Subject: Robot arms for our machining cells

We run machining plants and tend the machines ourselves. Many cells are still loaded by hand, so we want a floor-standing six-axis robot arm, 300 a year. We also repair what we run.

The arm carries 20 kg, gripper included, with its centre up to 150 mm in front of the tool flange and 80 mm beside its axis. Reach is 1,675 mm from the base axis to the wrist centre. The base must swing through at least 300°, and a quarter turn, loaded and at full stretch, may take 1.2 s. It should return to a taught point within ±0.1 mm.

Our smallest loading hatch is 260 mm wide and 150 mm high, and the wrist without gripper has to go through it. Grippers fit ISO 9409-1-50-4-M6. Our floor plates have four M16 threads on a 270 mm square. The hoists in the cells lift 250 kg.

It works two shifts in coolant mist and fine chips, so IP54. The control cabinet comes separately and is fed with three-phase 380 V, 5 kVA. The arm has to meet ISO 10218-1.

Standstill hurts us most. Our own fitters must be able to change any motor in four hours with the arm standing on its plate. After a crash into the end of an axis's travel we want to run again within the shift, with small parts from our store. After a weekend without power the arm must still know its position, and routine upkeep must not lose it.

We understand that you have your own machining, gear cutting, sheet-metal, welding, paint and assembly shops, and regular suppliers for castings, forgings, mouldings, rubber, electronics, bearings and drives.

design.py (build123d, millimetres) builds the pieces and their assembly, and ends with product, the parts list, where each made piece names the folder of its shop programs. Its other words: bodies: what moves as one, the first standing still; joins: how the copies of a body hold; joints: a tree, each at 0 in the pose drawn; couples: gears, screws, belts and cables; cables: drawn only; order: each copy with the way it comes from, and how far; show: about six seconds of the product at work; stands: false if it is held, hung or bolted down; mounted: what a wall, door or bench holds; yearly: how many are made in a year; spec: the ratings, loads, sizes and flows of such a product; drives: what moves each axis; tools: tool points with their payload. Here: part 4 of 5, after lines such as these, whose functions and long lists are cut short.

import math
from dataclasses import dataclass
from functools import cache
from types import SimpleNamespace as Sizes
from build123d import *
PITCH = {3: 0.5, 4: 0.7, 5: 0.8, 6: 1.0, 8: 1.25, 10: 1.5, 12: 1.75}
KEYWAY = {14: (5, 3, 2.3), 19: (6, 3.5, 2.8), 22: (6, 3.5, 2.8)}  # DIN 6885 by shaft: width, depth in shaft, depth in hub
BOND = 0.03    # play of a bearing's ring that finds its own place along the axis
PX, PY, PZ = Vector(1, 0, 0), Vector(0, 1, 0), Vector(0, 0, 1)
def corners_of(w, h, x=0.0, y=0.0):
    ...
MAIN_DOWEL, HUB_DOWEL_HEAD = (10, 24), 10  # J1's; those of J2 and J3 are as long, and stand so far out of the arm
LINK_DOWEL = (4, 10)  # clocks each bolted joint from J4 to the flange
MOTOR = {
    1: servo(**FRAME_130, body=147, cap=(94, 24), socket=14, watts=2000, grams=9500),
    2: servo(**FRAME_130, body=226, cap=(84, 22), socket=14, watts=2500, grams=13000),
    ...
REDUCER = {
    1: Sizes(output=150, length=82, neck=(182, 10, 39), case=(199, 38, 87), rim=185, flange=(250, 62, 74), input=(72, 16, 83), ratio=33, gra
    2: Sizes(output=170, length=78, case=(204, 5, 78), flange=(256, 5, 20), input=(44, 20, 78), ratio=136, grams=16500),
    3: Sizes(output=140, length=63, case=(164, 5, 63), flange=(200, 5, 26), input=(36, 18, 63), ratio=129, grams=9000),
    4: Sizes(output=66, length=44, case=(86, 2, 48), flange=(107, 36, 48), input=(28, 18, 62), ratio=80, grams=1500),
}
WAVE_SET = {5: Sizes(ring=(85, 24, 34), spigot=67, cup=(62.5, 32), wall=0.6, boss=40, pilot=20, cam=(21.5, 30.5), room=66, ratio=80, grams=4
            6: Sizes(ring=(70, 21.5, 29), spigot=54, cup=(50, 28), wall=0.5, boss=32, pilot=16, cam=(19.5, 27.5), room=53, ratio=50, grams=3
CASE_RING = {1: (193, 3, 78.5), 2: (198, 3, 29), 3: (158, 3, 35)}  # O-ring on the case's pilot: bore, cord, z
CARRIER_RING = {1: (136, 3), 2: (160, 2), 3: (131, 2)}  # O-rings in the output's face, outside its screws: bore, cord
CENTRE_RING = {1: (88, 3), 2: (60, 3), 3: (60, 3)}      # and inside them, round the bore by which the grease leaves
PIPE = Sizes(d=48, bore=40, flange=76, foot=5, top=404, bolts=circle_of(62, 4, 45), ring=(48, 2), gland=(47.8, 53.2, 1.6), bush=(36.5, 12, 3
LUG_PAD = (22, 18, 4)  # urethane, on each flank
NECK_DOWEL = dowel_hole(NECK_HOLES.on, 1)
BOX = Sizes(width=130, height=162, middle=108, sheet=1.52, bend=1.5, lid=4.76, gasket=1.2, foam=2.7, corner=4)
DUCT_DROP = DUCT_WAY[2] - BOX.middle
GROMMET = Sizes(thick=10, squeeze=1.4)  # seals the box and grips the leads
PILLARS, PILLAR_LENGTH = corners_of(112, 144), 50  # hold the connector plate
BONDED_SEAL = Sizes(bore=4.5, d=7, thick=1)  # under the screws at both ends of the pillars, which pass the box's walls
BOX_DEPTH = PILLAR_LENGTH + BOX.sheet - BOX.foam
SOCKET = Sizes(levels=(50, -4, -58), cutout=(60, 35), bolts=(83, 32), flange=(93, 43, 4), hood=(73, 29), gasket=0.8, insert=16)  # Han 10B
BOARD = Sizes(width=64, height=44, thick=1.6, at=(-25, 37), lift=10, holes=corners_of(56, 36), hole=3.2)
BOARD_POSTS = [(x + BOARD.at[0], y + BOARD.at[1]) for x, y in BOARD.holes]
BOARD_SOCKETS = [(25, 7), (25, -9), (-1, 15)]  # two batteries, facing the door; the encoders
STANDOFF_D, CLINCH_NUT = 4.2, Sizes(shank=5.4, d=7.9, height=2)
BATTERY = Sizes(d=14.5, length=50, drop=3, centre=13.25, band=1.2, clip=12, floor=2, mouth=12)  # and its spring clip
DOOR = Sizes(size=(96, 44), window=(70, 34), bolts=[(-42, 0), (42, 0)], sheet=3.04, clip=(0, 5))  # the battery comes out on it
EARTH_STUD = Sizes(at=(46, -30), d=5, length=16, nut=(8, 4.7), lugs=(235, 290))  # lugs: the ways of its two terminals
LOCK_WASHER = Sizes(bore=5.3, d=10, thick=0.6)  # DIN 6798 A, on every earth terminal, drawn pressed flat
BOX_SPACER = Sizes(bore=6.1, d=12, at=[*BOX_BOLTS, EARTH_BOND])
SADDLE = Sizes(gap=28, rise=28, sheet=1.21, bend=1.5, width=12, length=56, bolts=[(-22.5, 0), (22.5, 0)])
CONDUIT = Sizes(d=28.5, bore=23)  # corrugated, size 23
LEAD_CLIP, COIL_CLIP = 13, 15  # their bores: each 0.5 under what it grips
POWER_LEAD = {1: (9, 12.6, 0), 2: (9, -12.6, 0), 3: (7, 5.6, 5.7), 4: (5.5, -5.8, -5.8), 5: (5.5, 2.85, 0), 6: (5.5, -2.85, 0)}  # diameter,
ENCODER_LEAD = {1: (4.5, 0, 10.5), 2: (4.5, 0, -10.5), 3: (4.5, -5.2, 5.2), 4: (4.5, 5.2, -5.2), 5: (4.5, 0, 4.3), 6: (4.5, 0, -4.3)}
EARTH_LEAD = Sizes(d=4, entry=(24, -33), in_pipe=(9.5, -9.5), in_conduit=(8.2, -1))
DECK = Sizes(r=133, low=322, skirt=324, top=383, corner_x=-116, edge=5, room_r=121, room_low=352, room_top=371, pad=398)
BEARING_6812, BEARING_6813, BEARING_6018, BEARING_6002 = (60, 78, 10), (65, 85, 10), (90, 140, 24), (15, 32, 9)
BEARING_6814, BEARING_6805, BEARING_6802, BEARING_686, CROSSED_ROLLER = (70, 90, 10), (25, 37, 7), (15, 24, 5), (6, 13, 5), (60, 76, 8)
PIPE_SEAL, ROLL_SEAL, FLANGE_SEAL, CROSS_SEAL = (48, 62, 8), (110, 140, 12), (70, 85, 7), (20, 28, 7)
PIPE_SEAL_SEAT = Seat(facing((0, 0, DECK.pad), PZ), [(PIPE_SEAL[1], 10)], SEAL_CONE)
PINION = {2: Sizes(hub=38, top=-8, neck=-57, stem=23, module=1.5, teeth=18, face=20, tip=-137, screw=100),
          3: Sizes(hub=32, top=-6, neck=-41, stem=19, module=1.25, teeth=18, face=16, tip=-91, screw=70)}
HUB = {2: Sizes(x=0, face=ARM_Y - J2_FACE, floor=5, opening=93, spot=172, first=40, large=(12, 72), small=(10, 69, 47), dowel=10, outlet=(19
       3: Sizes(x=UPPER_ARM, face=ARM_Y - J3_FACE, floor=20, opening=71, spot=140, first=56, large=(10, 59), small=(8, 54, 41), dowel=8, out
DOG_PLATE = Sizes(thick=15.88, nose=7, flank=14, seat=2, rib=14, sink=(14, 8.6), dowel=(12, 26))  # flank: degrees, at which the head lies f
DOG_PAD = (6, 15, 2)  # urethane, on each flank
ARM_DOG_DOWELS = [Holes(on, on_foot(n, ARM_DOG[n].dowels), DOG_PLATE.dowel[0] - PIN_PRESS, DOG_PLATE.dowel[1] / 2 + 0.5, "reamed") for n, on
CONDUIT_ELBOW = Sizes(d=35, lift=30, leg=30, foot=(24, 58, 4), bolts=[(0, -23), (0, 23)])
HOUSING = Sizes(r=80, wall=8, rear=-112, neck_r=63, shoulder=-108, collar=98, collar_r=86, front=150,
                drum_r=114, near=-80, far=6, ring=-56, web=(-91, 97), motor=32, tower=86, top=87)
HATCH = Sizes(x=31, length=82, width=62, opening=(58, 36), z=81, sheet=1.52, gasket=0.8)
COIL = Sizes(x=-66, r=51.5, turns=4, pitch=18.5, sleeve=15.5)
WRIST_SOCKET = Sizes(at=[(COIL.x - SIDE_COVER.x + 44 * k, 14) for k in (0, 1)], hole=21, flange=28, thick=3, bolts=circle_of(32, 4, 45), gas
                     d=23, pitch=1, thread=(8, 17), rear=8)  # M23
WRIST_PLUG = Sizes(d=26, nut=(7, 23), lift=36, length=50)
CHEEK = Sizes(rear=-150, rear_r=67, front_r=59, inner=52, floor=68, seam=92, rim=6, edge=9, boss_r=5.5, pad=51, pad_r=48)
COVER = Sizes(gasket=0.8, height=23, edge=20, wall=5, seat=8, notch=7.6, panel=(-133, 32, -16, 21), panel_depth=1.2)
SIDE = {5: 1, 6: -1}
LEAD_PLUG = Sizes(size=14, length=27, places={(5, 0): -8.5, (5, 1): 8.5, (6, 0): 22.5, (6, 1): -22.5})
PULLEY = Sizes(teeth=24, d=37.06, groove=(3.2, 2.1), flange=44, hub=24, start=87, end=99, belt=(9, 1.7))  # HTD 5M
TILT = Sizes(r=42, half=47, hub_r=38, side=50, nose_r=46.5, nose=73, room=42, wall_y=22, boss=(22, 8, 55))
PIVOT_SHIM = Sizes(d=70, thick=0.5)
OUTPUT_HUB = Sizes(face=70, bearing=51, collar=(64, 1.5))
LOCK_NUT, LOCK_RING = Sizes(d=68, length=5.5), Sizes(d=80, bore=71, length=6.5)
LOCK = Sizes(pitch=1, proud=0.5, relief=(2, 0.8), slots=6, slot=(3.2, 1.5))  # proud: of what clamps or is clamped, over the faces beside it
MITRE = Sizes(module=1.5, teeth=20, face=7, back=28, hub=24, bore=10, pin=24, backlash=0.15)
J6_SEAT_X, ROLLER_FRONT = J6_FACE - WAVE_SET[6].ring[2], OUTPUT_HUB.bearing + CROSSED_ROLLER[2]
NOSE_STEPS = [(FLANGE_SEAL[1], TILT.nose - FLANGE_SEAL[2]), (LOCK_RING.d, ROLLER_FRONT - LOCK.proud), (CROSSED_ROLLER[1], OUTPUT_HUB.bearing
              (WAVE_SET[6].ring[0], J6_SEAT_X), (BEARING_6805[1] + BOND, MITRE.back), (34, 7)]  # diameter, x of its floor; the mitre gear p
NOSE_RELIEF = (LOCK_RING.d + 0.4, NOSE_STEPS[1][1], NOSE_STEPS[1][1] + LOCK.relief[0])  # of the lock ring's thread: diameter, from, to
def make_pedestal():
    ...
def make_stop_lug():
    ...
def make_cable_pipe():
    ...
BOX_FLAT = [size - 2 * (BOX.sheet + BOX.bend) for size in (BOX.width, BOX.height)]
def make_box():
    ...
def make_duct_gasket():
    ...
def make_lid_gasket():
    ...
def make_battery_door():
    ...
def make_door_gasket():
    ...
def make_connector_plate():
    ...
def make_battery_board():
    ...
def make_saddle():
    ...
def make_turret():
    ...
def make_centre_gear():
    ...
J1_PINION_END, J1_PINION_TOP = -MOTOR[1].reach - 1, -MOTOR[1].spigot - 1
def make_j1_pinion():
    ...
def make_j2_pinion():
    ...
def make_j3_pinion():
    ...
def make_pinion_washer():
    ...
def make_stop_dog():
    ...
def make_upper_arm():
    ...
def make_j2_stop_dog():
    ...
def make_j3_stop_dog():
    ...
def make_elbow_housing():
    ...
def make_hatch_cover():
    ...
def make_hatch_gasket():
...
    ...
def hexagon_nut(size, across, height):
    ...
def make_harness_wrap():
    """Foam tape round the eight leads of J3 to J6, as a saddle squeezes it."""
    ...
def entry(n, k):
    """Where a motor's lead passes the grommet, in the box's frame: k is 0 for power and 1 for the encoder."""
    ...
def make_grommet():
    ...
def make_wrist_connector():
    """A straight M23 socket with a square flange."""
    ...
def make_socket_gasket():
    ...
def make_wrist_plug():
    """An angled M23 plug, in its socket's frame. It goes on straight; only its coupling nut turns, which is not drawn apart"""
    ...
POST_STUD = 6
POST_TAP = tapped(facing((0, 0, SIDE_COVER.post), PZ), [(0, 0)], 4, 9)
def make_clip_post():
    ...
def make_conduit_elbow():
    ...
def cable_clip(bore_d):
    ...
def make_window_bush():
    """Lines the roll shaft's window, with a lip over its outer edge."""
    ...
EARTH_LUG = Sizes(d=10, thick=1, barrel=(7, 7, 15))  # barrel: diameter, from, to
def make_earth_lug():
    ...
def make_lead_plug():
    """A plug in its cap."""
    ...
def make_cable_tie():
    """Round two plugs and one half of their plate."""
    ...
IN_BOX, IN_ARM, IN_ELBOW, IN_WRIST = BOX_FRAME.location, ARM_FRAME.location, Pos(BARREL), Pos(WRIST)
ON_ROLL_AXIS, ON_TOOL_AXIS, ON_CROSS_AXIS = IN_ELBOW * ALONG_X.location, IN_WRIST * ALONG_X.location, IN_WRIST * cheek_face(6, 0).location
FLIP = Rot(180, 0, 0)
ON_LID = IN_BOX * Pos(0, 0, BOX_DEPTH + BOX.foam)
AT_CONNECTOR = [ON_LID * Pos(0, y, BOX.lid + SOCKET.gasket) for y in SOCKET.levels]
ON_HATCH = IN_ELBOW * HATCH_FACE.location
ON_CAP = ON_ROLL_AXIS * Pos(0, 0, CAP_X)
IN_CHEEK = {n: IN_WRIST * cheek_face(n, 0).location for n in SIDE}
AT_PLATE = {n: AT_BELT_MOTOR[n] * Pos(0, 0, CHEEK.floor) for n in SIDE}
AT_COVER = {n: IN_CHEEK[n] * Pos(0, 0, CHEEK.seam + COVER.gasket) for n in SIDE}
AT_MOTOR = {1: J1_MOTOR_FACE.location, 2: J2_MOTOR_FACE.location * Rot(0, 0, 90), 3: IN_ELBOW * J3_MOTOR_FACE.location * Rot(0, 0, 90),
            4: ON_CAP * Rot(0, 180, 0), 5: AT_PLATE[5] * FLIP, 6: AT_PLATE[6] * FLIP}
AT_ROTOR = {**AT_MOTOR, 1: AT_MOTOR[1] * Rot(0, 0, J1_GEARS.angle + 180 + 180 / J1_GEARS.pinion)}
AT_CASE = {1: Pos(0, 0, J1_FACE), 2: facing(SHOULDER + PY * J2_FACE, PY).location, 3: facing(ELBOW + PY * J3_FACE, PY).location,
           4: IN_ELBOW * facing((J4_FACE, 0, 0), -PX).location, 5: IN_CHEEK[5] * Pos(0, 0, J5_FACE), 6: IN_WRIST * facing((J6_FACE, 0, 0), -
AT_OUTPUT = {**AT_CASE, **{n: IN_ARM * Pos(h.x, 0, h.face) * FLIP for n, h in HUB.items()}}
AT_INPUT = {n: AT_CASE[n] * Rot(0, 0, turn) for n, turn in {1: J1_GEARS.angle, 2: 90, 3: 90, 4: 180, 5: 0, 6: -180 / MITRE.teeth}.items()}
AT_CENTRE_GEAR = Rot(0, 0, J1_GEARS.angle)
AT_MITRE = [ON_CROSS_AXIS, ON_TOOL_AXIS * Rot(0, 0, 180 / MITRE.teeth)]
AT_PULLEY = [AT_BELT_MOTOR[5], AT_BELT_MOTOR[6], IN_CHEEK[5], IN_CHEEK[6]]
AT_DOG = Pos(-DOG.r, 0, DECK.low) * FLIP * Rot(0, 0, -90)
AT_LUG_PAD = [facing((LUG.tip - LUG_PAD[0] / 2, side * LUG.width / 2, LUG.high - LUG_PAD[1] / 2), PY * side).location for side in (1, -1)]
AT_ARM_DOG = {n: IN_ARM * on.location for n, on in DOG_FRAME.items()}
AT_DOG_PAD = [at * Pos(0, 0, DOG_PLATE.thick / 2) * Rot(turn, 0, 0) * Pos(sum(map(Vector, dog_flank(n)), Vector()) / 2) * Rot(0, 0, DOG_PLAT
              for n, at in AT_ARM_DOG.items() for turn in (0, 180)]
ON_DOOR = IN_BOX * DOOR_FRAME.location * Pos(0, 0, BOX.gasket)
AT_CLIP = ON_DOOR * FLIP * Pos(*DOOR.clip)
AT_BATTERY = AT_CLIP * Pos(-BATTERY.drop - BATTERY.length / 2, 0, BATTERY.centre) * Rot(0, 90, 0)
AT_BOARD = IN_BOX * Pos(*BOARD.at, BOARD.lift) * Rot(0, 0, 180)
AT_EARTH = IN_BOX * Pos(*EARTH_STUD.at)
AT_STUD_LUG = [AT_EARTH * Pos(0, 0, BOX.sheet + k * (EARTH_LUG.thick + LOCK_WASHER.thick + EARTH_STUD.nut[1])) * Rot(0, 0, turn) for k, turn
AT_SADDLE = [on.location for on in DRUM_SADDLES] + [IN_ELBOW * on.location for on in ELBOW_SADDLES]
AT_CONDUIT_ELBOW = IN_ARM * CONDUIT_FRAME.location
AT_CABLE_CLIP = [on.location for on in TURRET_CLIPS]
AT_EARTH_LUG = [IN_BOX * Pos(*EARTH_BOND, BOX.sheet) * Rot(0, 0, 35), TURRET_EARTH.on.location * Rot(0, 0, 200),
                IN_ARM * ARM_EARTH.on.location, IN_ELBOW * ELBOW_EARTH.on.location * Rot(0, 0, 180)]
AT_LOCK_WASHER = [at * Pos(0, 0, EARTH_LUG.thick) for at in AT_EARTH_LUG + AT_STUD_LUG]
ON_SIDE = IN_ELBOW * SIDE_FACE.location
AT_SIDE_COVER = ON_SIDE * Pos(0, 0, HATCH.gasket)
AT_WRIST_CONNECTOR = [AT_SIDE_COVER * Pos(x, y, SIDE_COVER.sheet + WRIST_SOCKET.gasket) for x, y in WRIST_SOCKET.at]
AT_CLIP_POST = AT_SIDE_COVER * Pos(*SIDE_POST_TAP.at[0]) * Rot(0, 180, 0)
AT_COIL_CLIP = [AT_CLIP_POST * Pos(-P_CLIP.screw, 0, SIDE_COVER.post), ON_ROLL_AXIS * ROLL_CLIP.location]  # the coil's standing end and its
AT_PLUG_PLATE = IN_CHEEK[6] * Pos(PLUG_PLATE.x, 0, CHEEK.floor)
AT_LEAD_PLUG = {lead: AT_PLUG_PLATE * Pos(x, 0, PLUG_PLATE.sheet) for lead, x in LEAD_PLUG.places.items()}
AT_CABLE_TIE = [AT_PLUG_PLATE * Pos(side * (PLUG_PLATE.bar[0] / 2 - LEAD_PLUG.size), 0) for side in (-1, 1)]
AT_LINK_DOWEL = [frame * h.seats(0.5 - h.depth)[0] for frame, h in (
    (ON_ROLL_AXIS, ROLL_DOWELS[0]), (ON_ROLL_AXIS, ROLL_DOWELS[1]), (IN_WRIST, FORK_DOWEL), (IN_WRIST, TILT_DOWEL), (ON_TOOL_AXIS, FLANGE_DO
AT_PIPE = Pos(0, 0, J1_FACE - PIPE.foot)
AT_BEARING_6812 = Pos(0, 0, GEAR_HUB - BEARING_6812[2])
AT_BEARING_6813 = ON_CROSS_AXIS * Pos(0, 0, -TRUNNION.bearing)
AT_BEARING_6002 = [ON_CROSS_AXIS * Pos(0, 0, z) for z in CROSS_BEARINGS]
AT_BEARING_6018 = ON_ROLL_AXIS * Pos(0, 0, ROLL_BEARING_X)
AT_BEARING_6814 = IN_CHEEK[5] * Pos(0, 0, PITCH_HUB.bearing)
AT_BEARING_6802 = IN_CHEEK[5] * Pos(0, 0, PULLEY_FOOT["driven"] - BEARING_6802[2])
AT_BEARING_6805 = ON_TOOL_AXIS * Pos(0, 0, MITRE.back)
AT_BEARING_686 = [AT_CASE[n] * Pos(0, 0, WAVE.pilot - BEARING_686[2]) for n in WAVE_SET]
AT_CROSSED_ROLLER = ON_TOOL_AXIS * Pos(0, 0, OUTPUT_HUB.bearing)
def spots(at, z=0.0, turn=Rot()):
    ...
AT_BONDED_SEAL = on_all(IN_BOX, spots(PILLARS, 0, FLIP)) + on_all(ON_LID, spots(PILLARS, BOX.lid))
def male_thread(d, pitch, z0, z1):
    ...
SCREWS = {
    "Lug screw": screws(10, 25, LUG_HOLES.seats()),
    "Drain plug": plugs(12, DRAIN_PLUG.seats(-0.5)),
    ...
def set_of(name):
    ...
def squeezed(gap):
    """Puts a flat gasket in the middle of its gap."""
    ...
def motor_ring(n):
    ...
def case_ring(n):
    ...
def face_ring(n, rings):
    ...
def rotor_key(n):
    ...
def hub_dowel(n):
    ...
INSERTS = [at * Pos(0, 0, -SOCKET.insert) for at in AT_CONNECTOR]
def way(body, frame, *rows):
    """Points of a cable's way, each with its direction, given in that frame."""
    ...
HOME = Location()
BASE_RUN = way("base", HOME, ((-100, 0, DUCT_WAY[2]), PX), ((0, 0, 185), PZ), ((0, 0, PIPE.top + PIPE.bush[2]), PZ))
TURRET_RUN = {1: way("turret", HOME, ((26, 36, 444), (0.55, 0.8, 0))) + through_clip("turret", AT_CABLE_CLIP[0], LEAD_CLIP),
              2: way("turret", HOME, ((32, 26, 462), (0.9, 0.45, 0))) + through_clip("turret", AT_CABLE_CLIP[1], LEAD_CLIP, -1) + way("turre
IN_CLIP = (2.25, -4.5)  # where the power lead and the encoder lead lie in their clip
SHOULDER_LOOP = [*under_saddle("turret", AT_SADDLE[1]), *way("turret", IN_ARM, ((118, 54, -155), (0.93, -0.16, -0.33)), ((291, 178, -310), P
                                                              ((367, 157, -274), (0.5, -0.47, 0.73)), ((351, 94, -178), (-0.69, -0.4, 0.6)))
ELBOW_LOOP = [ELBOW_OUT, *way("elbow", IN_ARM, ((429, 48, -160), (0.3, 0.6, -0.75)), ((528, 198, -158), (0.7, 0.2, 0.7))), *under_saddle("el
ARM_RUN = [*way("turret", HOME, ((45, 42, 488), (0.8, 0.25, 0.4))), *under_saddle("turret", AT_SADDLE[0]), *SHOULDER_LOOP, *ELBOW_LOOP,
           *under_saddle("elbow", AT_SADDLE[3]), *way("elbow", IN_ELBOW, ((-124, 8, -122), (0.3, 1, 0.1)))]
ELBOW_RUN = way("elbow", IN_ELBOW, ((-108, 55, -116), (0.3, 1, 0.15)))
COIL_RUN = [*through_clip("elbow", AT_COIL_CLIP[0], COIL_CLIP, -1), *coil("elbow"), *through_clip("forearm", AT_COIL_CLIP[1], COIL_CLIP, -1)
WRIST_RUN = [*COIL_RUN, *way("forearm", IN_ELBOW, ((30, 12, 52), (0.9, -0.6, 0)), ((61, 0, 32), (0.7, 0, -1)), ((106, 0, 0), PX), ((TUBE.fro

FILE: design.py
def sections(run):
    """The harness's section at each point of a run, carried along without twist."""
    across, last, out = run[0][2].cross(-PZ).normalized(), run[0][2], []
    for body, at, heading in run:
        across -= (last + heading) * (across.dot(heading) / (1 + last.dot(heading)))
        out.append((body, Plane(at, x_dir=across, z_dir=heading)))
        last = heading
    return out


def beside(run, u, v):
    """The way of a lead that keeps its place in the harness's section."""
    return [(body, plane.from_local_coords((u, v)), plane.z_dir) for body, plane in sections(run)]


def wrap_under(saddle):
    middle = (saddle * Pos(0, 0, SADDLE.rise / 2)).position
    nearest = min((plane for _, plane in sections(BASE_RUN + ARM_RUN)), key=lambda plane: (plane.origin - middle).length)
    return Plane(middle, nearest.x_dir, nearest.z_dir).location


AT_WRAP = [wrap_under(AT_SADDLE[k]) for k in (0, 3)]


def from_connector(n, k):
    """From its contacts to the duct: k is 0 for power and 1 for the encoder."""
    x, y = entry(n, k)
    through = way("base", IN_BOX, ((x, y, 1), -PZ), ((x, y, -GROMMET.thick - 5), -PZ))
    if k:
        return way("base", INSERTS[0], ((x, -6, 0), -PZ)) + way("base", IN_BOX, ((x, 25.5, 24), -PY), ((x, y + 17, 22), -PY)) + through
    return way("base", INSERTS[1 if n > 3 else 2], ((x, -10 if n > 3 else 9, 0), -PZ)) + through


def to_motor(n, k):
    """From the harness into the socket of one of the first four motors."""
    x, y, z = motor_sockets(n)[k]
    rows = {1: [((85 + 12 * k, y + 5, z - 45), (-0.5, 0.6, 0.7)), ((35, y + 40, z), -PX), ((x, y, z), -PY)],
            2: [((0, y + 48 + 14 * k, z - 45), PZ), ((x, y, z), -PY)],
            3: [((-15, y + 50 + 8 * k, z - 45), (0.2, 0, 1)), ((x, y, z), -PY)],
            4: [((-82 - 9 * k, -48, z - 62), (0.5, 0.3, 1)), ((-37, 7, z - 2), (0.15, 1, 0.1)), ((-9, y - 4, z), PX)]}[n]
    return way("turret" if n < 3 else "elbow", AT_MOTOR[n], *rows)


def cable(d, run, finish="black rubber"):
    return {"d": d, "finish": finish, "through": run}


def lead(n, k):
    """A lead of the main harness: from the base's connector to its motor, or to the wrist's connector on the elbow."""
    d, u, v = (POWER_LEAD, ENCODER_LEAD)[k][n]
    if n < 3:
        run = beside(BASE_RUN, u, v) + [(body, at + PZ * IN_CLIP[k], heading) for body, at, heading in TURRET_RUN[n]]
    else:
        run = beside(BASE_RUN + ARM_RUN + ELBOW_RUN * (n > 3), u, v)
    end = to_motor(n, k) if n < 5 else way("elbow", AT_WRIST_CONNECTOR[k], ((3 * SIDE[n], WRIST_PLUG.length, WRIST_PLUG.lift), -PY))
    return cable(d, from_connector(n, k) + run + end)

def into_plug(n, k, side):
    """Out through the near window and into the upper (1) or lower (-1) end of a lead's plug."""
    p = LEAD_PLUG
    return way("forearm", AT_LEAD_PLUG[n, k], ((0, side * 30, -10), PZ), ((0, side * p.length / 2, p.size / 2), -PY * side))


def wrist_lead(n, k):
    """A lead of the wrist's harness: from its connector round the roll shaft and through the forearm to its plug."""
    d, u, v = (POWER_LEAD, ENCODER_LEAD)[k][n]
    start = way("elbow", AT_WRIST_CONNECTOR[k], ((0, 3 * SIDE[n], -WRIST_SOCKET.rear), -PZ))
    over_guide = way("elbow", IN_ELBOW, ((COIL.x + 19, 75, -25 - 3 * SIDE[n]), (-1, -0.1, 0))) * k
    in_fork = way("forearm", IN_WRIST, ((-212, -20 - 7 * k, -SIDE[n] * (30 - 8 * k)), (0.7, -0.7, -0.4 * SIDE[n])))
    return cable(d, start + over_guide + beside(WRIST_RUN, u, v) + in_fork + into_plug(n, k, -SIDE[n]))


def flying_lead(n, k):
    """From a wrist motor to its plug."""
    x, y, z = motor_sockets(n)[k]
    rows = [((x, y - 3, z + 6), PZ)] if n == 5 else [((x, y, z), (-0.5, 1, -0.5)), ((-38 - 35 * k, 38, z - 45), (-0.2, 0, -1))]
    return cable((POWER_LEAD, ENCODER_LEAD)[k][n][0], way("forearm", AT_MOTOR[n], *rows) + into_plug(n, k, SIDE[n]))


def board_wires(pole, colour):
    """One pole's wires: from the battery to the board, with enough to take the door off, and on to the encoders' connector."""
    (x, y), _, (out_x, out_y) = BOARD_SOCKETS
    cell = way("base", AT_BOARD, ((x + 7, y + 2 * pole, BOARD.thick + 2.5), -PX))
    encoders = way("base", AT_BOARD, ((out_x + 2 * pole, out_y, BOARD.thick + 6), PZ))
    slack = way("base", IN_BOX, ((-58, 61 - 2 * pole, 24), -PZ), ((-61.5 + 1.5 * pole, 42, 16), -PY))
    runs = (way("base", AT_BATTERY, ((0, 4 * pole - 2, BATTERY.length), PZ)) + slack + cell, encoders + way("base", INSERTS[0], ((-24 - 2 * pole, -10, 0), PZ)))
    return [cable(1.4, run, f"{colour} plastic") for run in runs]


def earth_wires():
    """From the main connector to the box's stud, and on from lug to lug: pedestal, turret, upper arm, elbow."""
    def lug(k, heading):
        return way(("base", "turret", "upper arm", "elbow")[k], AT_EARTH_LUG[k], ((EARTH_LUG.barrel[2], 0, 4), PX * heading))

    def in_conduit(loop):
        first = len(BASE_RUN) + ARM_RUN.index(loop[0])
        return beside(BASE_RUN + ARM_RUN, *EARTH_LEAD.in_conduit)[first:first + len(loop)]

    def at_arm(heading):
        rows = [((9 + 2 * heading, -18, CONDUIT_ELBOW.lift + 9), -PY * heading), ((42, -46, 18), -PZ * heading)]
        return way("upper arm", AT_CONDUIT_ELBOW, *rows[::heading])

    def at_stud(k, heading):
        return way("base", AT_STUD_LUG[k], ((EARTH_LUG.barrel[2], 0, 4), PX * heading))
    duct = way("base", IN_BOX, ((60, 2, 16), PZ), ((50, -8, 28), (-1, -1, 0)), *(((*EARTH_LEAD.entry, z), -PZ) for z in (1, -GROMMET.thick - 5)))
    runs = [way("base", INSERTS[2], ((25, 6, 0), -PZ)) + at_stud(0, -1),
            at_stud(1, 1) + way("base", IN_BOX, ((56, -56, 24), PZ), ((58, -43, 37), PY), ((60, -8, 31), (0, 1, -0.3)), ((60, 6, 15), -PZ)) + lug(0, -1),
            lug(0, 1) + duct + beside(BASE_RUN, *EARTH_LEAD.in_pipe) + way("turret", HOME, ((25, 22, 432), (0.8, 0.6, 0))) + lug(1, -1),
            lug(1, 1) + way("turret", HOME, ((62, 56, 470), (0.5, 0, 1))) + in_conduit(ARM_RUN[1:3] + SHOULDER_LOOP) + at_arm(1) + lug(2, -1),
            lug(2, 1) + at_arm(-1) + in_conduit(ELBOW_LOOP + ARM_RUN[-3:]) + lug(3, -1)]
    return [cable(EARTH_LEAD.d, run, "green plastic") for run in runs]


CABLES = [*(lead(n, k) for n in MOTOR for k in (0, 1)), *(part(n, k) for part in (wrist_lead, flying_lead) for n in SIDE for k in (0, 1)),
          *board_wires(0, "red"), *board_wires(1, "black"), *earth_wires(), cable(COIL.sleeve, COIL_RUN, "black plastic"),
          *(cable(CONDUIT.d, loop, "black plastic") for loop in (SHOULDER_LOOP, ELBOW_LOOP))]


if __name__ == "__main__":
    pillar, connector_gasket, saddle, harness_wrap = make_pillar(), make_connector_gasket(), make_saddle(), make_harness_wrap()
    standoff, clinch_nut = make_standoff(), sleeve(-0.9, CLINCH_NUT.shank, 0, CLINCH_NUT.d, CLINCH_NUT.height, bore=4)
    bonded_seal = sleeve(0, BONDED_SEAL.d, BONDED_SEAL.thick, bore=BONDED_SEAL.bore)
    cover, cover_gasket, motor_plate, face_seal = make_wrist_cover(), make_cover_gasket(), make_motor_plate(), make_face_seal()
    motor_pulley, driven_pulley, pulley_flange, mitre_gear = make_motor_pulley(), make_driven_pulley(), make_pulley_flange(), make_mitre_gear()
    earth_lug, earth_nut, socket_gasket = make_earth_lug(), hexagon_nut(EARTH_STUD.d, *EARTH_STUD.nut), make_socket_gasket()
    assembly = Compound(children=[
        Location() * make_pedestal(),  # Pedestal-1
        Location() * make_stop_lug(),  # Stop lug-1
        *[at * urethane_pad(*LUG_PAD) for at in AT_LUG_PAD],  # Lug pad
        NECK_DOWEL.seats(-MAIN_DOWEL[1] / 2)[0] * diamond_pin(*MAIN_DOWEL, MAIN_DOWEL[1] / 2),  # J1 dowel-1
        AT_PIPE * Pos(0, 0, -PIPE.gland[2] / 2) * o_ring(*PIPE.ring),  # Pipe ring-1
        AT_PIPE * make_cable_pipe(),  # Cable pipe-1
        Pos(0, 0, PIPE.top) * sleeve(-PIPE.bush[1], PIPE.bore, 0, PIPE.d - 4, PIPE.bush[2], bore=PIPE.bush[0]),  # Pipe bush-1
        IN_BOX * Pos(0, DUCT_DROP, -BOX.gasket) * squeezed(BOX.gasket) * make_duct_gasket(),  # Duct gasket-1
        *[IN_BOX * at * sleeve(-BOX.gasket, BOX_SPACER.d, 0, bore=BOX_SPACER.bore) for at in spots(BOX_SPACER.at)],  # Box spacer
        IN_BOX * Pos(0, 0, -BOX.gasket) * make_grommet(),  # Grommet-1
        IN_BOX * make_box(),  # Box-1
        *[IN_BOX * at * Rot(0, 0, 90 * k) * make_corner_seam() for k, at in enumerate(spots(corners_of(*BOX_FLAT)))],  # Corner seam
        *[IN_BOX * at * pillar for at in spots(PILLARS, BOX.sheet)],  # Pillar
        *[IN_BOX * at * standoff for at in spots(BOARD_POSTS)],  # Standoff
        *[ON_DOOR * at * clinch_nut for at in spots(DOOR.bolts, -BOX.gasket - BOX.sheet, FLIP)],  # Clinch nut
        AT_EARTH * sleeve(0, EARTH_STUD.d, EARTH_STUD.length),  # Earth stud-1
        *[at * earth_lug for at in AT_STUD_LUG],  # Stud lug
        *[at * sleeve(0, LOCK_WASHER.d, LOCK_WASHER.thick, bore=LOCK_WASHER.bore) for at in AT_LOCK_WASHER],  # Earth washer
        *[at * Pos(0, 0, LOCK_WASHER.thick) * earth_nut for at in AT_LOCK_WASHER[4:]],  # Earth nut
        AT_BOARD * make_battery_board(),  # Battery board-1
        ON_DOOR * Pos(0, 0, -BOX.gasket) * squeezed(BOX.gasket) * make_door_gasket(),  # Door gasket-1
        ON_DOOR * make_battery_door(),  # Battery door-1
        AT_BATTERY * sleeve(0, BATTERY.d, BATTERY.length),  # Battery-1
        AT_CLIP * make_battery_clip(),  # Battery clip-1
        *[at * harness_wrap for at in AT_WRAP],  # Harness wrap
        *[at * saddle for at in AT_SADDLE],  # Saddle
        IN_BOX * Pos(0, 0, BOX_DEPTH) * squeezed(BOX.foam) * make_lid_gasket(),  # Lid gasket-1
        ON_LID * make_connector_plate(),  # Connector plate-1
        *[at * bonded_seal for at in AT_BONDED_SEAL],  # Bonded seal
        *[at * Pos(0, 0, -SOCKET.gasket) * squeezed(SOCKET.gasket) * connector_gasket for at in AT_CONNECTOR],  # Connector gasket
        AT_CONNECTOR[0] * bulkhead_connector(contact_grid(7, 6), 0),  # Encoder connector-1
        AT_CONNECTOR[1] * bulkhead_connector(contact_grid(6, 3), 1),  # Connector-1
        AT_CONNECTOR[2] * bulkhead_connector(MAIN_CONTACTS, 2),  # Main connector-1
        AT_CONDUIT_ELBOW * make_conduit_elbow(),  # Conduit elbow-1
        *[at * cable_clip(LEAD_CLIP) for at in AT_CABLE_CLIP],  # Cable clip
        *[at * cable_clip(COIL_CLIP) for at in AT_COIL_CLIP],  # Coil clip
        *[at * earth_lug for at in AT_EARTH_LUG],  # Earth lug
        face_ring(1, CARRIER_RING),  # J1 carrier ring-1
        face_ring(2, CARRIER_RING),  # J2 carrier ring-1
        face_ring(3, CARRIER_RING),  # J3 carrier ring-1
        face_ring(1, CENTRE_RING),  # J1 centre ring-1
        face_ring(2, CENTRE_RING),  # J2 centre ring-1
        face_ring(3, CENTRE_RING),  # J3 centre ring-1
        AT_CENTRE_GEAR * make_centre_gear(),  # Centre gear-1
        AT_BEARING_6812 * bearing_ring(BEARING_6812, False),  # Bearing 6812 inner-1
        AT_BEARING_6812 * bearing_ring(BEARING_6812, True),  # Bearing 6812 outer-1
        Location() * make_turret(),  # Turret-1
        Pos(0, 0, DECK.pad - PIPE_SEAL_SEAT.steps[0][1]) * shaft_seal(PIPE_SEAL),  # Pipe seal-1
        AT_DOG * make_stop_dog(),  # Stop dog-1
        AT_ARM_DOG[2] * make_j2_stop_dog(),  # J2 stop dog-1
        AT_ARM_DOG[3] * make_j3_stop_dog(),  # J3 stop dog-1
        *[at * urethane_pad(*DOG_PAD) for at in AT_DOG_PAD],  # Dog pad
        *[IN_ARM * at * dog_dowel() for h in ARM_DOG_DOWELS for at in h.seats(-DOG_PLATE.dowel[1] / 2)],  # Dog dowel
        AT_ROTOR[1] * make_j1_pinion(),  # J1 pinion-1
        AT_ROTOR[1] * Pos(0, 0, J1_PINION_END) * FLIP * make_pinion_washer(),  # Pinion washer-1
        AT_ROTOR[2] * make_j2_pinion(),  # J2 pinion-1
        IN_ARM * make_upper_arm(),  # Upper arm-1
        hub_dowel(2),  # J2 dowel-1
        hub_dowel(3),  # J3 dowel-1
        IN_ELBOW * make_elbow_housing(),  # Elbow housing-1
        AT_ROTOR[3] * make_j3_pinion(),  # J3 pinion-1
        ON_SIDE * squeezed(HATCH.gasket) * make_side_gasket(),  # Side gasket-1
        AT_SIDE_COVER * make_side_cover(),  # Side cover-1
        AT_WRIST_CONNECTOR[0] * make_wrist_connector(),  # Wrist power connector-1
        AT_WRIST_CONNECTOR[1] * make_wrist_connector(),  # Wrist encoder connector-1
        *[at * Pos(0, 0, -WRIST_SOCKET.gasket) * squeezed(WRIST_SOCKET.gasket) * socket_gasket for at in AT_WRIST_CONNECTOR],  # Socket gasket
        AT_WRIST_CONNECTOR[0] * make_wrist_plug(),  # Wrist power plug-1
        AT_WRIST_CONNECTOR[1] * make_wrist_plug(),  # Wrist encoder plug-1
        AT_CLIP_POST * make_clip_post(),  # Clip post-1
        ON_ROLL_AXIS * make_coil_guide(),  # Coil guide-1
        AT_ROTOR[4] * make_hub_spacer(),  # Hub spacer-1
        ON_HATCH * squeezed(HATCH.gasket) * make_hatch_gasket(),  # Hatch gasket-1
        ON_HATCH * Pos(0, 0, HATCH.gasket) * make_hatch_cover(),  # Hatch cover-1
        ON_CAP * make_rear_cap(),  # Rear cap-1
        AT_BEARING_6018 * bearing_ring(BEARING_6018, False),  # Bearing 6018 inner-1
        AT_BEARING_6018 * bearing_ring(BEARING_6018, True),  # Bearing 6018 outer-1
        AT_BEARING_6018 * make_circlip(),  # Roll circlip-1
        ON_ROLL_AXIS * Pos(0, 0, HOUSING.front - ROLL_SEAL[2]) * shaft_seal(ROLL_SEAL, BOND),  # Roll seal-1
        ON_ROLL_AXIS * make_roll_shaft(),  # Roll shaft-1
        ON_ROLL_AXIS * make_window_bush(),  # Window grommet-1
        *[at * diamond_pin(*LINK_DOWEL, LINK_DOWEL[1] / 2) for at in AT_LINK_DOWEL],  # Link dowel
        IN_ELBOW * make_forearm_tube(),  # Forearm tube-1
        IN_WRIST * make_fork(),  # Fork-1
        AT_PLUG_PLATE * make_plug_plate(),  # Plug plate-1
        *[AT_LEAD_PLUG[n, 0] * make_lead_plug() for n in SIDE],  # Motor lead connector
        *[AT_LEAD_PLUG[n, 1] * make_lead_plug() for n in SIDE],  # Encoder lead connector
        *[at * make_cable_tie() for at in AT_CABLE_TIE],  # Cable tie
        *[AT_PLATE[n] * motor_plate for n in SIDE],  # Motor plate
        *[at * motor_pulley for at in AT_PULLEY[:2]],  # Motor pulley
        *[at * driven_pulley for at in AT_PULLEY[2:]],  # Driven pulley
        *[at * Pos(0, 0, PULLEY.end) * pulley_flange for at in AT_PULLEY],  # Pulley flange
        *[at * Pos(0, 0, PULLEY_KEY[0]) * key(MOTOR[5].shaft, PULLEY_KEY[1]) for at in AT_PULLEY[2:]],  # Pulley key
        IN_CHEEK[5] * Pos(0, 0, PULLEY.start + 1.5) * belt(5),  # J5 belt-1
        IN_CHEEK[6] * Pos(0, 0, PULLEY.start + 1.5) * belt(6),  # J6 belt-1
        *[IN_CHEEK[n] * Pos(0, 0, CHEEK.seam) * squeezed(COVER.gasket) * cover_gasket for n in SIDE],  # Cover gasket
        *[AT_COVER[n] * cover for n in SIDE],  # Wrist cover
        IN_WRIST * make_tilting_body(),  # Tilting body-1
        *[IN_CHEEK[n] * Pos(0, 0, TILT.half) * face_seal for n in SIDE],  # Face seal
        ON_CROSS_AXIS * make_trunnion(),  # Trunnion-1
        AT_BEARING_6813 * bearing_ring(BEARING_6813, False),  # Bearing 6813 inner-1
        AT_BEARING_6813 * bearing_ring(BEARING_6813, True),  # Bearing 6813 outer-1
        ON_CROSS_AXIS * Pos(0, 0, SHIM_SEAT) * sleeve(0, PIVOT_SHIM.d, PIVOT_SHIM.thick, bore=BEARING_6813[0] + 0.1),  # Pivot shim-1
        IN_CHEEK[5] * make_pitch_hub(),  # Pitch hub-1
        IN_CHEEK[5] * make_gear_cap(),  # Gear cap-1
        AT_BEARING_6814 * bearing_ring(BEARING_6814, False),  # Bearing 6814 inner-1
        AT_BEARING_6814 * bearing_ring(BEARING_6814, True),  # Bearing 6814 outer-1
        AT_BEARING_6802 * bearing_ring(BEARING_6802, False),  # Bearing 6802 inner-1
        AT_BEARING_6802 * bearing_ring(BEARING_6802, True),  # Bearing 6802 outer-1
        AT_BEARING_6805 * bearing_ring(BEARING_6805, False),  # Bearing 6805 inner-1
        AT_BEARING_6805 * bearing_ring(BEARING_6805, True),  # Bearing 6805 outer-1
        *[at * bearing_ring(BEARING_686, False) for at in AT_BEARING_686],  # Bearing 686 inner
        *[at * bearing_ring(BEARING_686, True) for at in AT_BEARING_686],  # Bearing 686 outer
        ON_TOOL_AXIS * make_output_hub(),  # Output hub-1
        AT_CROSSED_ROLLER * bearing_ring(CROSSED_ROLLER, False),  # Roller bearing inner-1
        AT_CROSSED_ROLLER * bearing_ring(CROSSED_ROLLER, True),  # Roller bearing outer-1
        ON_TOOL_AXIS * make_lock_nut(),  # Lock nut-1
        ON_TOOL_AXIS * make_lock_ring(),  # Lock ring-1
        ON_CROSS_AXIS * Pos(0, 0, CROSS_LAND + 4) * shaft_seal(CROSS_SEAL),  # Cross seal-1
        *[at * bearing_ring(BEARING_6002, False) for at in AT_BEARING_6002],  # Bearing 6002 inner
        *[at * bearing_ring(BEARING_6002, True) for at in AT_BEARING_6002],  # Bearing 6002 outer
        ON_CROSS_AXIS * make_cross_shaft(),  # Cross shaft-1
        *[at * mitre_gear for at in AT_MITRE],  # Mitre gear
        *[at * Pos(-MITRE.hub / 2, 0, MITRE.pin) * Rot(0, 90, 0) * sleeve(0, 3, MITRE.hub) for at in AT_MITRE],  # Mitre pin
        ON_TOOL_AXIS * Pos(0, 0, TILT.nose - FLANGE_SEAL[2]) * shaft_seal(FLANGE_SEAL),  # Flange seal-1
        ON_TOOL_AXIS * make_tool_flange(),  # Tool flange-1
        AT_MOTOR[1] * servo_stator(1),  # J1 stator-1
        AT_MOTOR[1] * servo_brake(1),  # J1 brake-1
        AT_MOTOR[1] * servo_encoder(1),  # J1 encoder-1
        AT_ROTOR[1] * servo_rotor(1),  # J1 rotor-1
        rotor_key(1),  # J1 key-1
        AT_CASE[1] * reducer_case(1),  # J1 reducer case-1
        AT_OUTPUT[1] * reducer_output(1),  # J1 reducer output-1
        AT_INPUT[1] * reducer_input(1),  # J1 reducer input-1
        motor_ring(1),  # J1 motor ring-1
        case_ring(1),  # J1 case ring-1
        AT_MOTOR[2] * servo_stator(2),  # J2 stator-1
        AT_MOTOR[2] * servo_brake(2),  # J2 brake-1
        AT_MOTOR[2] * servo_encoder(2),  # J2 encoder-1
        AT_ROTOR[2] * servo_rotor(2),  # J2 rotor-1
        rotor_key(2),  # J2 key-1
        AT_CASE[2] * reducer_case(2),  # J2 reducer case-1
        AT_OUTPUT[2] * reducer_output(2),  # J2 reducer output-1
        AT_INPUT[2] * reducer_input(2),  # J2 reducer input-1
        motor_ring(2),  # J2 motor ring-1
        case_ring(2),  # J2 case ring-1
        AT_MOTOR[3] * servo_stator(3),  # J3 stator-1
        AT_MOTOR[3] * servo_brake(3),  # J3 brake-1
        AT_MOTOR[3] * servo_encoder(3),  # J3 encoder-1
        AT_ROTOR[3] * servo_rotor(3),  # J3 rotor-1
        rotor_key(3),  # J3 key-1
        AT_CASE[3] * reducer_case(3),  # J3 reducer case-1
        AT_OUTPUT[3] * reducer_output(3),  # J3 reducer output-1
        AT_INPUT[3] * reducer_input(3),  # J3 reducer input-1
        motor_ring(3),  # J3 motor ring-1
        case_ring(3),  # J3 case ring-1
        AT_MOTOR[4] * servo_stator(4),  # J4 stator-1
        AT_MOTOR[4] * servo_brake(4),  # J4 brake-1
        AT_MOTOR[4] * servo_encoder(4),  # J4 encoder-1
        AT_ROTOR[4] * servo_rotor(4),  # J4 rotor-1
        rotor_key(4),  # J4 key-1
        AT_CASE[4] * reducer_case(4),  # J4 reducer case-1
        AT_OUTPUT[4] * reducer_output(4),  # J4 reducer output-1
        AT_INPUT[4] * reducer_input(4),  # J4 reducer input-1
        AT_MOTOR[5] * servo_stator(5),  # J5 stator-1
        AT_MOTOR[5] * servo_brake(5),  # J5 brake-1
        AT_MOTOR[5] * servo_encoder(5),  # J5 encoder-1
        AT_ROTOR[5] * servo_rotor(5),  # J5 rotor-1
        rotor_key(5),  # J5 key-1
        AT_CASE[5] * circular_spline(5),  # J5 reducer case-1
        AT_OUTPUT[5] * flexspline(5),  # J5 reducer output-1
        AT_INPUT[5] * wave_generator(5),  # J5 reducer input-1
        AT_MOTOR[6] * servo_stator(6),  # J6 stator-1
        AT_MOTOR[6] * servo_brake(6),  # J6 brake-1
        AT_MOTOR[6] * servo_encoder(6),  # J6 encoder-1
        AT_ROTOR[6] * servo_rotor(6),  # J6 rotor-1
        rotor_key(6),  # J6 key-1
        AT_CASE[6] * circular_spline(6),  # J6 reducer case-1
        AT_OUTPUT[6] * flexspline(6),  # J6 reducer output-1
        AT_INPUT[6] * wave_generator(6),  # J6 reducer input-1
        *set_of("Lug screw"),  # Lug screw
        *set_of("Pipe screw"),  # Pipe screw
        *set_of("Box screw"),  # Box screw
        *set_of("Pillar screw"),  # Pillar screw
        *set_of("Plate screw"),  # Plate screw
        *set_of("Connector screw"),  # Connector screw
        *set_of("Board screw"),  # Board screw
        *set_of("Battery screw"),  # Battery screw
        *set_of("Door screw"),  # Door screw
        *set_of("J1 carrier screw"),  # J1 carrier screw
        *set_of("Centre gear screw"),  # Centre gear screw
        *set_of("J1 case screw"),  # J1 case screw
        *set_of("Dog screw"),  # Dog screw
        *set_of("J1 pinion screw"),  # J1 pinion screw
        *set_of("J1 motor screw"),  # J1 motor screw
        *set_of("Turret plug"),  # Turret plug
        *set_of("J2 case screw"),  # J2 case screw
        *set_of("J2 pinion screw"),  # J2 pinion screw
        *set_of("J2 motor screw"),  # J2 motor screw
        *set_of("J2 large hub screw"),  # J2 large hub screw
        *set_of("J2 small hub screw"),  # J2 small hub screw
        *set_of("J3 large hub screw"),  # J3 large hub screw
        *set_of("J3 small hub screw"),  # J3 small hub screw
        *set_of("Arm dog screw"),  # Arm dog screw
        *set_of("Saddle screw"),  # Saddle screw
        *set_of("J3 case screw"),  # J3 case screw
        *set_of("J3 pinion screw"),  # J3 pinion screw
        *set_of("J3 motor screw"),  # J3 motor screw
        *set_of("Elbow plug"),  # Elbow plug
        *set_of("Cap screw"),  # Cap screw
        *set_of("J4 motor screw"),  # J4 motor screw
        *set_of("Hatch screw"),  # Hatch screw
        *set_of("Roll shaft screw"),  # Roll shaft screw
        *set_of("Dome screw"),  # Dome screw
        *set_of("Fork screw"),  # Fork screw
        *set_of("Fork plug"),  # Fork plug
        *set_of("J5 case screw"),  # J5 case screw
        *set_of("J5 motor screw"),  # J5 motor screw
        *set_of("J6 motor screw"),  # J6 motor screw
        *set_of("J5 plate screw"),  # J5 plate screw
        *set_of("J6 plate screw"),  # J6 plate screw
        *set_of("Pulley screw"),  # Pulley screw
        *set_of("Far cover screw"),  # Far cover screw
        *set_of("Near cover screw"),  # Near cover screw
        *set_of("J5 output screw"),  # J5 output screw
        *set_of("Trunnion screw"),  # Trunnion screw
        *set_of("J6 case screw"),  # J6 case screw
        *set_of("J6 output screw"),  # J6 output screw
        *set_of("Gear cap screw"),  # Gear cap screw
        *set_of("Wrist plug"),  # Wrist plug
        *set_of("Flange screw"),  # Flange screw
        *set_of("Drain plug"),  # Drain plug
        *set_of("Hub plug"),  # Hub plug
        *set_of("Conduit screw"),  # Conduit screw
        *set_of("Clip screw"),  # Clip screw
        *set_of("Earth screw"),  # Earth screw
        *set_of("Base earth screw"),  # Base earth screw
        *set_of("Side cover screw"),  # Side cover screw
        *set_of("Socket screw"),  # Socket screw
        *set_of("Guide screw"),  # Guide screw
        *set_of("J4 hub screw"),  # J4 hub screw
        *set_of("Plug plate screw"),  # Plug plate screw
    ])


# ================================================================ the product
YELLOW, BLACK = "#ffc800 paint", "#141414 paint"

REDUCER_NAME = {1: "hollow cycloidal reducer, frame 250, 33:1, 980 N m", 2: "cycloidal reducer, frame 256, 136:1", 3: "cycloidal reducer, frame 200, 129:1",
                4: "strain wave reducer unit, size 25, 80:1", 5: "strain wave reducer component set, cup type, size 25, 80:1, 178 N m peak, wave generator with shaft",
                6: "strain wave reducer component set, cup type, size 20, 50:1, 73 N m peak, wave generator with shaft"}
WRIST_INSERTS = {"power": "12 contacts, 500 V 8 A", "encoder": "17 contacts, 125 V 7 A"}
M23_THREAD, = male_thread(WRIST_SOCKET.d, WRIST_SOCKET.pitch, *WRIST_SOCKET.thread)


def made(name, material, finish, **more):
    return {name: {"folder": name.lower().replace(" ", "_"), "material": material, "finish": finish, **more}}


def bought(name, what, finish="steel", material="steel", **more):
    return {name: {"bought": what, "finish": finish, "material": material, **more}}


def threads(*patterns):
    return [thread for h in patterns if h.kind == "tapped" for thread in h.threads()]


def lock_thread(male, d, start, end, axis=PZ):
    return [{"male": male, "d": d, "pitch": LOCK.pitch, "from": list(axis * start), "to": list(axis * end)}]


def drive_pieces(n):
    m, r = MOTOR[n], (REDUCER | WAVE_SET)[n]
    motor = f"AC servo motor {m.watts} W, frame {m.frame}, with 24 V brake and 17-bit absolute encoder"
    paint = {1: BLACK, 2: YELLOW, 3: YELLOW}.get(n, "blackened steel")
    length = motor_key(n)[1]
    case_share, input_share = (0.38, 0.51) if n in WAVE_SET else (0.35, 0.04 if n in PINION else 0.07)
    return {**bought(f"J{n} stator", motor, BLACK, "aluminium", grams=round(0.62 * m.grams)),
            **bought(f"J{n} rotor", motor, grams=round(0.22 * m.grams), threads=threads(motor_tap(n))),
            **bought(f"J{n} brake", motor, "blackened steel", grams=round(0.13 * m.grams)),
            **bought(f"J{n} encoder", motor, "green plastic", "plastic", grams=round(0.03 * m.grams)),
            **bought(f"J{n} key", f"parallel key DIN 6885 A {KEYWAY[m.shaft][0]}x{KEYWAY[m.shaft][0]}x{length}"),
            **bought(f"J{n} reducer case", REDUCER_NAME[n], paint, grams=round(case_share * r.grams)),
            **bought(f"J{n} reducer output", REDUCER_NAME[n], "blackened steel", grams=round((1 - case_share - input_share) * r.grams), threads=threads(*output_holes(n))),
            **bought(f"J{n} reducer input", REDUCER_NAME[n], grams=round(input_share * r.grams), threads=threads(*input_holes(n)))}


def rubber(name, what):
    return bought(name, what, "black rubber", "rubber NBR")


def locating_pin(name, d, length, head):
    return bought(name, f"hardened diamond locating pin {d:g}x{length:g}, shank p6, head {head:g} long")


PIECES = {
    **made("Pedestal", "cast iron", BLACK), **made("Stop lug", "alloy steel 42CrMo4", "blackened steel"), **made("Cable pipe", "steel C45", "blackened steel"),
    **made("Box", "steel DC01", BLACK), **made("Connector plate", "mild steel S235", BLACK),
    **made("Duct gasket", "rubber NBR", "black rubber"), **made("Lid gasket", "foam", "black rubber"),
    **made("Battery door", "steel DC01", BLACK), **made("Door gasket", "rubber NBR", "black rubber"),
    **made("Battery board", "FR4", "green plastic"), **made("Saddle", "steel DC01", "zinc steel"),
    **made("Turret", "ductile iron", YELLOW), **made("Stop dog", "steel C45", "blackened steel"), **made("Pinion washer", "mild steel S235", "blackened steel"),
    **{k: v for name in ("Centre gear", "J1 pinion", "J2 pinion", "J3 pinion") for k, v in made(name, "alloy steel 42CrMo4", "steel").items()},
    **made("Upper arm", "ductile iron", YELLOW), **made("Elbow housing", "aluminium A356", YELLOW), **made("Rear cap", "aluminium 6061-T6", YELLOW),
    **made("Hatch cover", "aluminium 5052-H32", YELLOW), **made("Hatch gasket", "rubber NBR", "black rubber"),
    **made("Side cover", "mild steel S235", YELLOW), **made("Side gasket", "rubber NBR", "black rubber"),
    **made("J2 stop dog", "mild steel S235", "blackened steel"), **made("Plug plate", "steel DC01", "zinc steel"),
    **made("Roll shaft", "ductile iron", YELLOW), **made("Forearm tube", "aluminium A356", YELLOW), **made("Fork", "aluminium A356", YELLOW),
    **made("Wrist cover", "aluminium A356", YELLOW), **made("Cover gasket", "rubber NBR", "#ffc800 rubber"), **made("Motor plate", "mild steel S235", "zinc steel"),
    **made("Motor pulley", "aluminium 6061-T6", "aluminium"), **made("Driven pulley", "aluminium 6061-T6", "aluminium"),
    **made("Pulley flange", "steel C45", "zinc steel"),
    **made("Tilting body", "aluminium A356", YELLOW, threads=lock_thread(False, LOCK_RING.d, NOSE_STEPS[0][1], NOSE_RELIEF[2], PX)),
    **made("Trunnion", "steel C45", "blackened steel"), **made("Cross shaft", "alloy steel 42CrMo4", "steel"), **made("Tool flange", "steel C45", "blackened steel"),
    **made("J3 stop dog", "mild steel S235", "blackened steel"), **made("Hub spacer", "steel C45", "blackened steel"), **made("Coil guide", "acetal (POM)", "white plastic"),
    **made("Pitch hub", "steel C45", "blackened steel"), **made("Gear cap", "steel C45", "blackened steel"),
    **made("Output hub", "steel C45", "blackened steel", threads=lock_thread(True, CROSSED_ROLLER[0], OUTPUT_HUB_END, HUB_RELIEF[1])),
    **made("Lock nut", "steel C45", "blackened steel", threads=lock_thread(False, CROSSED_ROLLER[0], OUTPUT_HUB.bearing, OUTPUT_HUB_END)),
    **made("Lock ring", "steel C45", "blackened steel", threads=lock_thread(True, LOCK_RING.d, ROLLER_FRONT, LOCK_RING_END)),
    **{k: v for n in MOTOR for k, v in drive_pieces(n).items()},
    **{name: {"bought": row.name, "finish": YELLOW if row.painted else "blackened steel", **row.more} for name, row in SCREWS.items()},
    **bought("Standoff", "blind self-clinching standoff M3x10", "zinc steel", threads=threads(STANDOFF_TAP)),
    "Clinch nut": {"bought": "CLINCH M4"}, "Mitre pin": {"bought": "ISO2338 3x24"},
    **locating_pin("J1 dowel", *MAIN_DOWEL, MAIN_DOWEL[1] / 2), **locating_pin("Link dowel", *LINK_DOWEL, LINK_DOWEL[1] / 2),
    **{k: v for n, h in HUB.items() for k, v in locating_pin(f"J{n} dowel", h.dowel, MAIN_DOWEL[1], HUB_DOWEL_HEAD).items()},
    **{f"Bearing {number} {ring}": {"bought": f"BEARING {number}"} for number in (6002, 6802, 6805, 686) for ring in ("inner", "outer")},  # all with contact seals
    **bought("Bearing 6814 inner", "ball bearing 6814-2RS 70x90x10", grams=55), **bought("Bearing 6814 outer", "ball bearing 6814-2RS 70x90x10", grams=85),
    **bought("Roller bearing inner", "sealed slim crossed roller bearing 60x76x8", grams=35), **bought("Roller bearing outer", "sealed slim crossed roller bearing 60x76x8", grams=60),
    **bought("Pivot shim", "laminated shim ring 65x70x0.5, peelable by 0.025"), **bought("Roll circlip", "circlip DIN 471 90x3", "blackened steel", "spring steel"),
    **bought("Bearing 6812 inner", "ball bearing 6812-2RS 60x78x10", grams=40), **bought("Bearing 6812 outer", "ball bearing 6812-2RS 60x78x10", grams=65),
    **bought("Bearing 6813 inner", "ball bearing 6813-2RS 65x85x10", grams=50), **bought("Bearing 6813 outer", "ball bearing 6813-2RS 65x85x10", grams=80),
    **bought("Bearing 6018 inner", "ball bearing 6018-2RS 90x140x24", grams=400), **bought("Bearing 6018 outer", "ball bearing 6018-2RS 90x140x24", grams=750),
    **{f"J{n} {name} ring": {"bought": "ORING %gx%g" % size} for name, rings in (("carrier", CARRIER_RING), ("centre", CENTRE_RING)) for n, size in rings.items()},
    "Pipe ring": {"bought": "ORING %gx%g" % PIPE.ring},
    **bought("Pipe bush", "nylon snap bushing for a hole of 40", "black plastic", "PA6", grams=5),
    **{f"J{n} case ring": {"bought": f"ORING {inside + 1}x{cord}"} for n, (inside, cord, _) in CASE_RING.items()},
    **{f"J{n} motor ring": {"bought": "ORING %gx%g" % MOTOR[n].ring} for n in CASE_RING},
    **rubber("Grommet", "multi-cable grommet 64x56 for 13 cables of 4 to 9, slit"), **rubber("Connector gasket", "flange gasket for connector size 10B"),
    # seals go by the rubber that seals: the steel rings of the bonded seals and the cases of the shaft seals are not drawn apart
    **rubber("Bonded seal", "bonded seal for M4, 4.5x7x1, steel ring with NBR lip"),
    **bought("Corner seam", "bead of silicone seam sealant", "black rubber", "silicone"),
    **rubber("Pipe seal", "rotary shaft seal DIN 3760 48x62x8"), **rubber("Roll seal", "rotary shaft seal DIN 3760 110x140x12"),
    **rubber("Flange seal", "rotary shaft seal DIN 3760 70x85x7"), **rubber("Face seal", "axial lip seal for a shaft of 76, 74x89x4"),
    **rubber("Cross seal", "rotary shaft seal DIN 3760 20x28x7"),
    **bought("J5 belt", "toothed belt HTD 465-5M-9", "black rubber", "rubber CR"), **bought("J6 belt", "toothed belt HTD 340-5M-9", "black rubber", "rubber CR"),
    **bought("Mitre gear", "hardened mitre gear, module 1.5, 20 teeth, bore 10", grams=55), **bought("Pulley key", "parallel key DIN 6885 A 5x5x12"),
    **bought("Lug pad", "urethane pad 22x18x4, 95 Shore A", "black rubber", "polyurethane rubber", grams=2),
    **bought("Dog pad", "urethane pad 15x6x2, 95 Shore A", "black rubber", "polyurethane rubber"),
    **bought("Dog dowel", "hardened dowel pin with internal thread ISO 8735 %gx%g" % DOG_PLATE.dowel, threads=threads(DOG_DOWEL_TAP)),
    **bought("Conduit elbow", "hinged 90 degree elbow with foot and cord grip, for corrugated conduit size 23", "black plastic", "PA6", grams=35),
    **bought("Cable clip", f"rubber-lined cable clamp DIN 3016, {LEAD_CLIP}x12", "zinc steel", grams=8),
    **bought("Coil clip", f"rubber-lined cable clamp DIN 3016, {COIL_CLIP}x12", "zinc steel", grams=9), **rubber("Window grommet", "oval grommet for an opening of 56x26"),
    **bought("Clip post", "hexagon spacer M4x25, tapped at one end, with a stud at the other", "zinc steel", threads=threads(POST_TAP) + male_thread(4, PITCH[4], 0, -POST_STUD)),
    **bought("Earth lug", "toothed ring terminal M5 for two wires of 4 mm2", "zinc steel", "copper", grams=3),
    **bought("Cable tie", "cable tie 200x4.8", "black plastic", "PA6", grams=1, flexible=True),
    **bought("Motor lead connector", "keyed in-line plug and cap, 6 poles, 600 V 9 A", "white plastic", "PA6", grams=6),
    **bought("Encoder lead connector", "keyed in-line plug and cap, 9 poles, 600 V 5 A", "white plastic", "PA6", grams=6),
    **bought("Battery", "lithium battery ER14505 3.6 V 2.4 Ah with lead and plug", "purple plastic", "plastic", grams=20),
    **bought("Pillar", "hexagon spacer M4x50, tapped at both ends", "zinc steel", threads=threads(*PILLAR_TAPS)),
    **bought("Battery clip", "nylon spring clip for an AA cell, for M3", "white plastic", "PA6", grams=2),
    **bought("Connector", "bulkhead connector size 10B with two levers and coding pin, 18 contacts and earth, 500 V 16 A", BLACK, "aluminium", grams=230),
    **bought("Main connector", "modular bulkhead connector size 10B with two levers and coding pin, 9 contacts of 830 V 40 A, 12 of 10 A and earth", BLACK, "aluminium", grams=290),
    **bought("Encoder connector", "bulkhead connector size 10B with two levers and coding pin, 42 contacts and earth, 250 V 10 A", BLACK, "aluminium", grams=220),
    **bought("Harness wrap", "closed-cell foam tape, 14 wide", "black rubber", "foam", grams=2),
    "Earth stud": {"bought": "STUD M5x16"}, "Earth nut": {"bought": "ISO4032 M5"},
    **bought("Earth washer", "serrated lock washer DIN 6798 A for M5", "zinc steel", "spring steel"),
    **bought("Stud lug", "ring terminal M5 for a wire of 4 mm2", "zinc steel", "copper", grams=3),
    **bought("Box spacer", "support ring DIN 988 S 6x12x1.2", "zinc steel"), **rubber("Socket gasket", "flange gasket for an M23 socket, 28x28"),
    **{k: v for name, insert in WRIST_INSERTS.items() for k, v in {
        **bought(f"Wrist {name} connector", f"keyed M23 straight socket with flange 28x28, {insert}, IP67", "zinc steel", "zinc", grams=45, threads=[M23_THREAD]),
        **bought(f"Wrist {name} plug", f"keyed M23 angled plug with coupling nut and cord grip, {insert}, IP67", "zinc steel", "zinc", grams=120,
                 threads=[{**M23_THREAD, "male": False}])}.items()},
}


def copies(*names):
    """Copies by name: a copy as it stands, a set of screws, or a piece that occurs once."""
    return [copy for name in names for copy in ([name] if name[-1].isdigit() and "-" in name else
                                                [f"{name}-{k + 1}" for k in range(len(SCREWS[name].seats) if name in SCREWS else 1)])]


def several(name, count):
    return [f"{name}-{k + 1}" for k in range(count)]


def motor_case(n):
    return f"J{n} stator", f"J{n} brake", f"J{n} encoder"


def saddle_set(k):
    return f"Saddle-{k}", f"Saddle screw-{2 * k - 1}", f"Saddle screw-{2 * k}"


def clip_set(k):
    return f"Cable clip-{k}" if k < 3 else f"Coil clip-{k - 2}", f"Clip screw-{k}"


def earth_set(k):
    return f"Earth lug-{k + 1}", f"Earth washer-{k + 1}", f"Earth screw-{k}" if k else "Base earth screw-1"


def pulley_set(k):
    return f"{'Motor' if k < 3 else 'Driven'} pulley-{(k - 1) % 2 + 1}", f"Pulley flange-{k}", f"Pulley screw-{k}"


WRIST_SOCKETS, WRIST_PLUGS = ([f"Wrist {name} {half}-1" for name in WRIST_INSERTS] for half in ("connector", "plug"))
LEAD_PLUGS = several("Motor lead connector", 2) + several("Encoder lead connector", 2)
BODIES = {
    "base": copies("Pedestal"),
    "turret": copies("Turret", "J1 reducer case", "J1 case ring", "J1 case screw", "Bearing 6812 outer-1", "Pipe seal", "Stop dog", "Dog screw",
                     "Turret plug", *motor_case(1), "J1 motor ring", "J1 motor screw", *motor_case(2), "J2 motor ring", "J2 motor screw",
                     "J2 reducer case", "J2 case ring", "J2 case screw", *saddle_set(1), *saddle_set(2), "Harness wrap-1", *clip_set(1), *clip_set(2), *earth_set(1)),
    "J1 centre gear": copies("J1 reducer input", "Centre gear", "Centre gear screw", "Bearing 6812 inner-1"),
    "J1 rotor": copies("J1 rotor", "J1 key", "J1 pinion", "Pinion washer", "J1 pinion screw"),
    "upper arm": copies("Upper arm", "J2 reducer output", "J3 reducer output", "J2 large hub screw", "J2 small hub screw", "J3 large hub screw", "J3 small hub screw",
                        "J2 dowel", "J3 dowel", "J2 carrier ring", "J3 carrier ring", "J2 centre ring", "J3 centre ring", "Hub plug", "Conduit elbow", "Conduit screw", *earth_set(2),
                        "J2 stop dog", "J3 stop dog", "Arm dog screw", *several("Dog dowel", 4), *several("Dog pad", 4)),
    "J2 rotor": copies("J2 rotor", "J2 key", "J2 pinion", "J2 pinion screw", "J2 reducer input"),
    "elbow": copies("Elbow housing", "J3 reducer case", "J3 case ring", "J3 case screw", *motor_case(3), "J3 motor ring", "J3 motor screw", "Elbow plug",
                    "Hatch gasket", "Hatch cover", "Hatch screw", "J4 reducer case", "Rear cap", "Cap screw", *motor_case(4), "J4 motor screw",
                    "Bearing 6018 outer", "Roll seal", *saddle_set(3), *saddle_set(4), "Harness wrap-2", *earth_set(3),
                    "Side gasket", "Side cover", "Side cover screw", *WRIST_SOCKETS, *WRIST_PLUGS, *several("Socket gasket", 2), "Socket screw",
                    "Clip post", *clip_set(3), "Coil guide", "Guide screw"),
    "J3 rotor": copies("J3 rotor", "J3 key", "J3 pinion", "J3 pinion screw", "J3 reducer input"),
    "forearm": copies("Roll shaft", "J4 reducer output", "Roll shaft screw", "Bearing 6018 inner", "Roll circlip", "Forearm tube", "Dome screw", "Fork", "Fork screw", "Fork plug",
                      "J5 reducer case", "J5 case screw", "Gear cap", "Gear cap screw", "Bearing 6814 outer", "Bearing 6802 outer",
                      "Bearing 6813 outer", *motor_case(5), *motor_case(6), "J5 motor screw", "J6 motor screw",
                      *several("Motor plate", 2), "J5 plate screw", "J6 plate screw", "J5 belt", "J6 belt", *several("Cover gasket", 2),
                      *several("Wrist cover", 2), "Far cover screw", "Near cover screw", *several("Link dowel", 3), "Window grommet", *clip_set(4),
                      "Plug plate", "Plug plate screw", *LEAD_PLUGS, *several("Cable tie", 2)),
    "J4 rotor": copies("J4 rotor", "J4 key", "Hub spacer", "J4 reducer input", "J4 hub screw"),
    "wrist": copies("Tilting body", "J5 reducer output", "J5 output screw", *several("Face seal", 2), "Trunnion", "Trunnion screw", "Bearing 6813 inner",
                    *several("Bearing 6002 outer", 2), "J6 reducer case", "J6 case screw", "Flange seal", "Wrist plug", "Cross seal", "Link dowel-4",
                    "Pitch hub", "Bearing 6814 inner", "Pivot shim", "Bearing 686 outer-1", "Bearing 6805 outer", "Roller bearing outer", "Lock ring"),
    "J5 input": copies("J5 reducer input", "Bearing 6802 inner", "Bearing 686 inner-1", "Pulley key-1", *pulley_set(3)),
    "J5 rotor": copies("J5 rotor", "J5 key", *pulley_set(1)),
    "flange": copies("Tool flange", "J6 reducer output", "Flange screw", "Link dowel-5", "Output hub", "J6 output screw", "Roller bearing inner", "Lock nut", "Bearing 686 outer-2"),
    "J6 input": copies("J6 reducer input", "Bearing 6805 inner", "Bearing 686 inner-2", "Mitre gear-2", "Mitre pin-2"),
    "J6 cross shaft": copies("Cross shaft", *several("Bearing 6002 inner", 2), "Mitre gear-1", "Mitre pin-1", "Pulley key-2", *pulley_set(4)),
    "J6 rotor": copies("J6 rotor", "J6 key", *pulley_set(2)),
}


def hinge(name, on, moves, at, axis, travel=None):
    return {"name": name, "type": "hinge", "on": on, "moves": moves, "at": at, "axis": axis, **({"range": travel} if travel else {})}


def through_reducer(follows, n, ratio):
    return {"follows": follows, "drive": f"J{n}", "ratio": ratio, "between": copies(f"J{n} reducer input", f"J{n} reducer output"), "unit": True}


def drive(n, rated, peak, speed, **more):
    return {"joint": f"J{n}", "by": copies(f"J{n} stator", f"J{n} rotor"), "rated": rated, "peak": peak, "speed": speed, "brake": True, **more}


def put(names, way=None, travel=60, **more):
    step = {"put": names if isinstance(names, list) else [names] if names[0] == "@" else copies(names)}
    return {**step, **({"from": way, "travel": travel} if way else {}), **more}
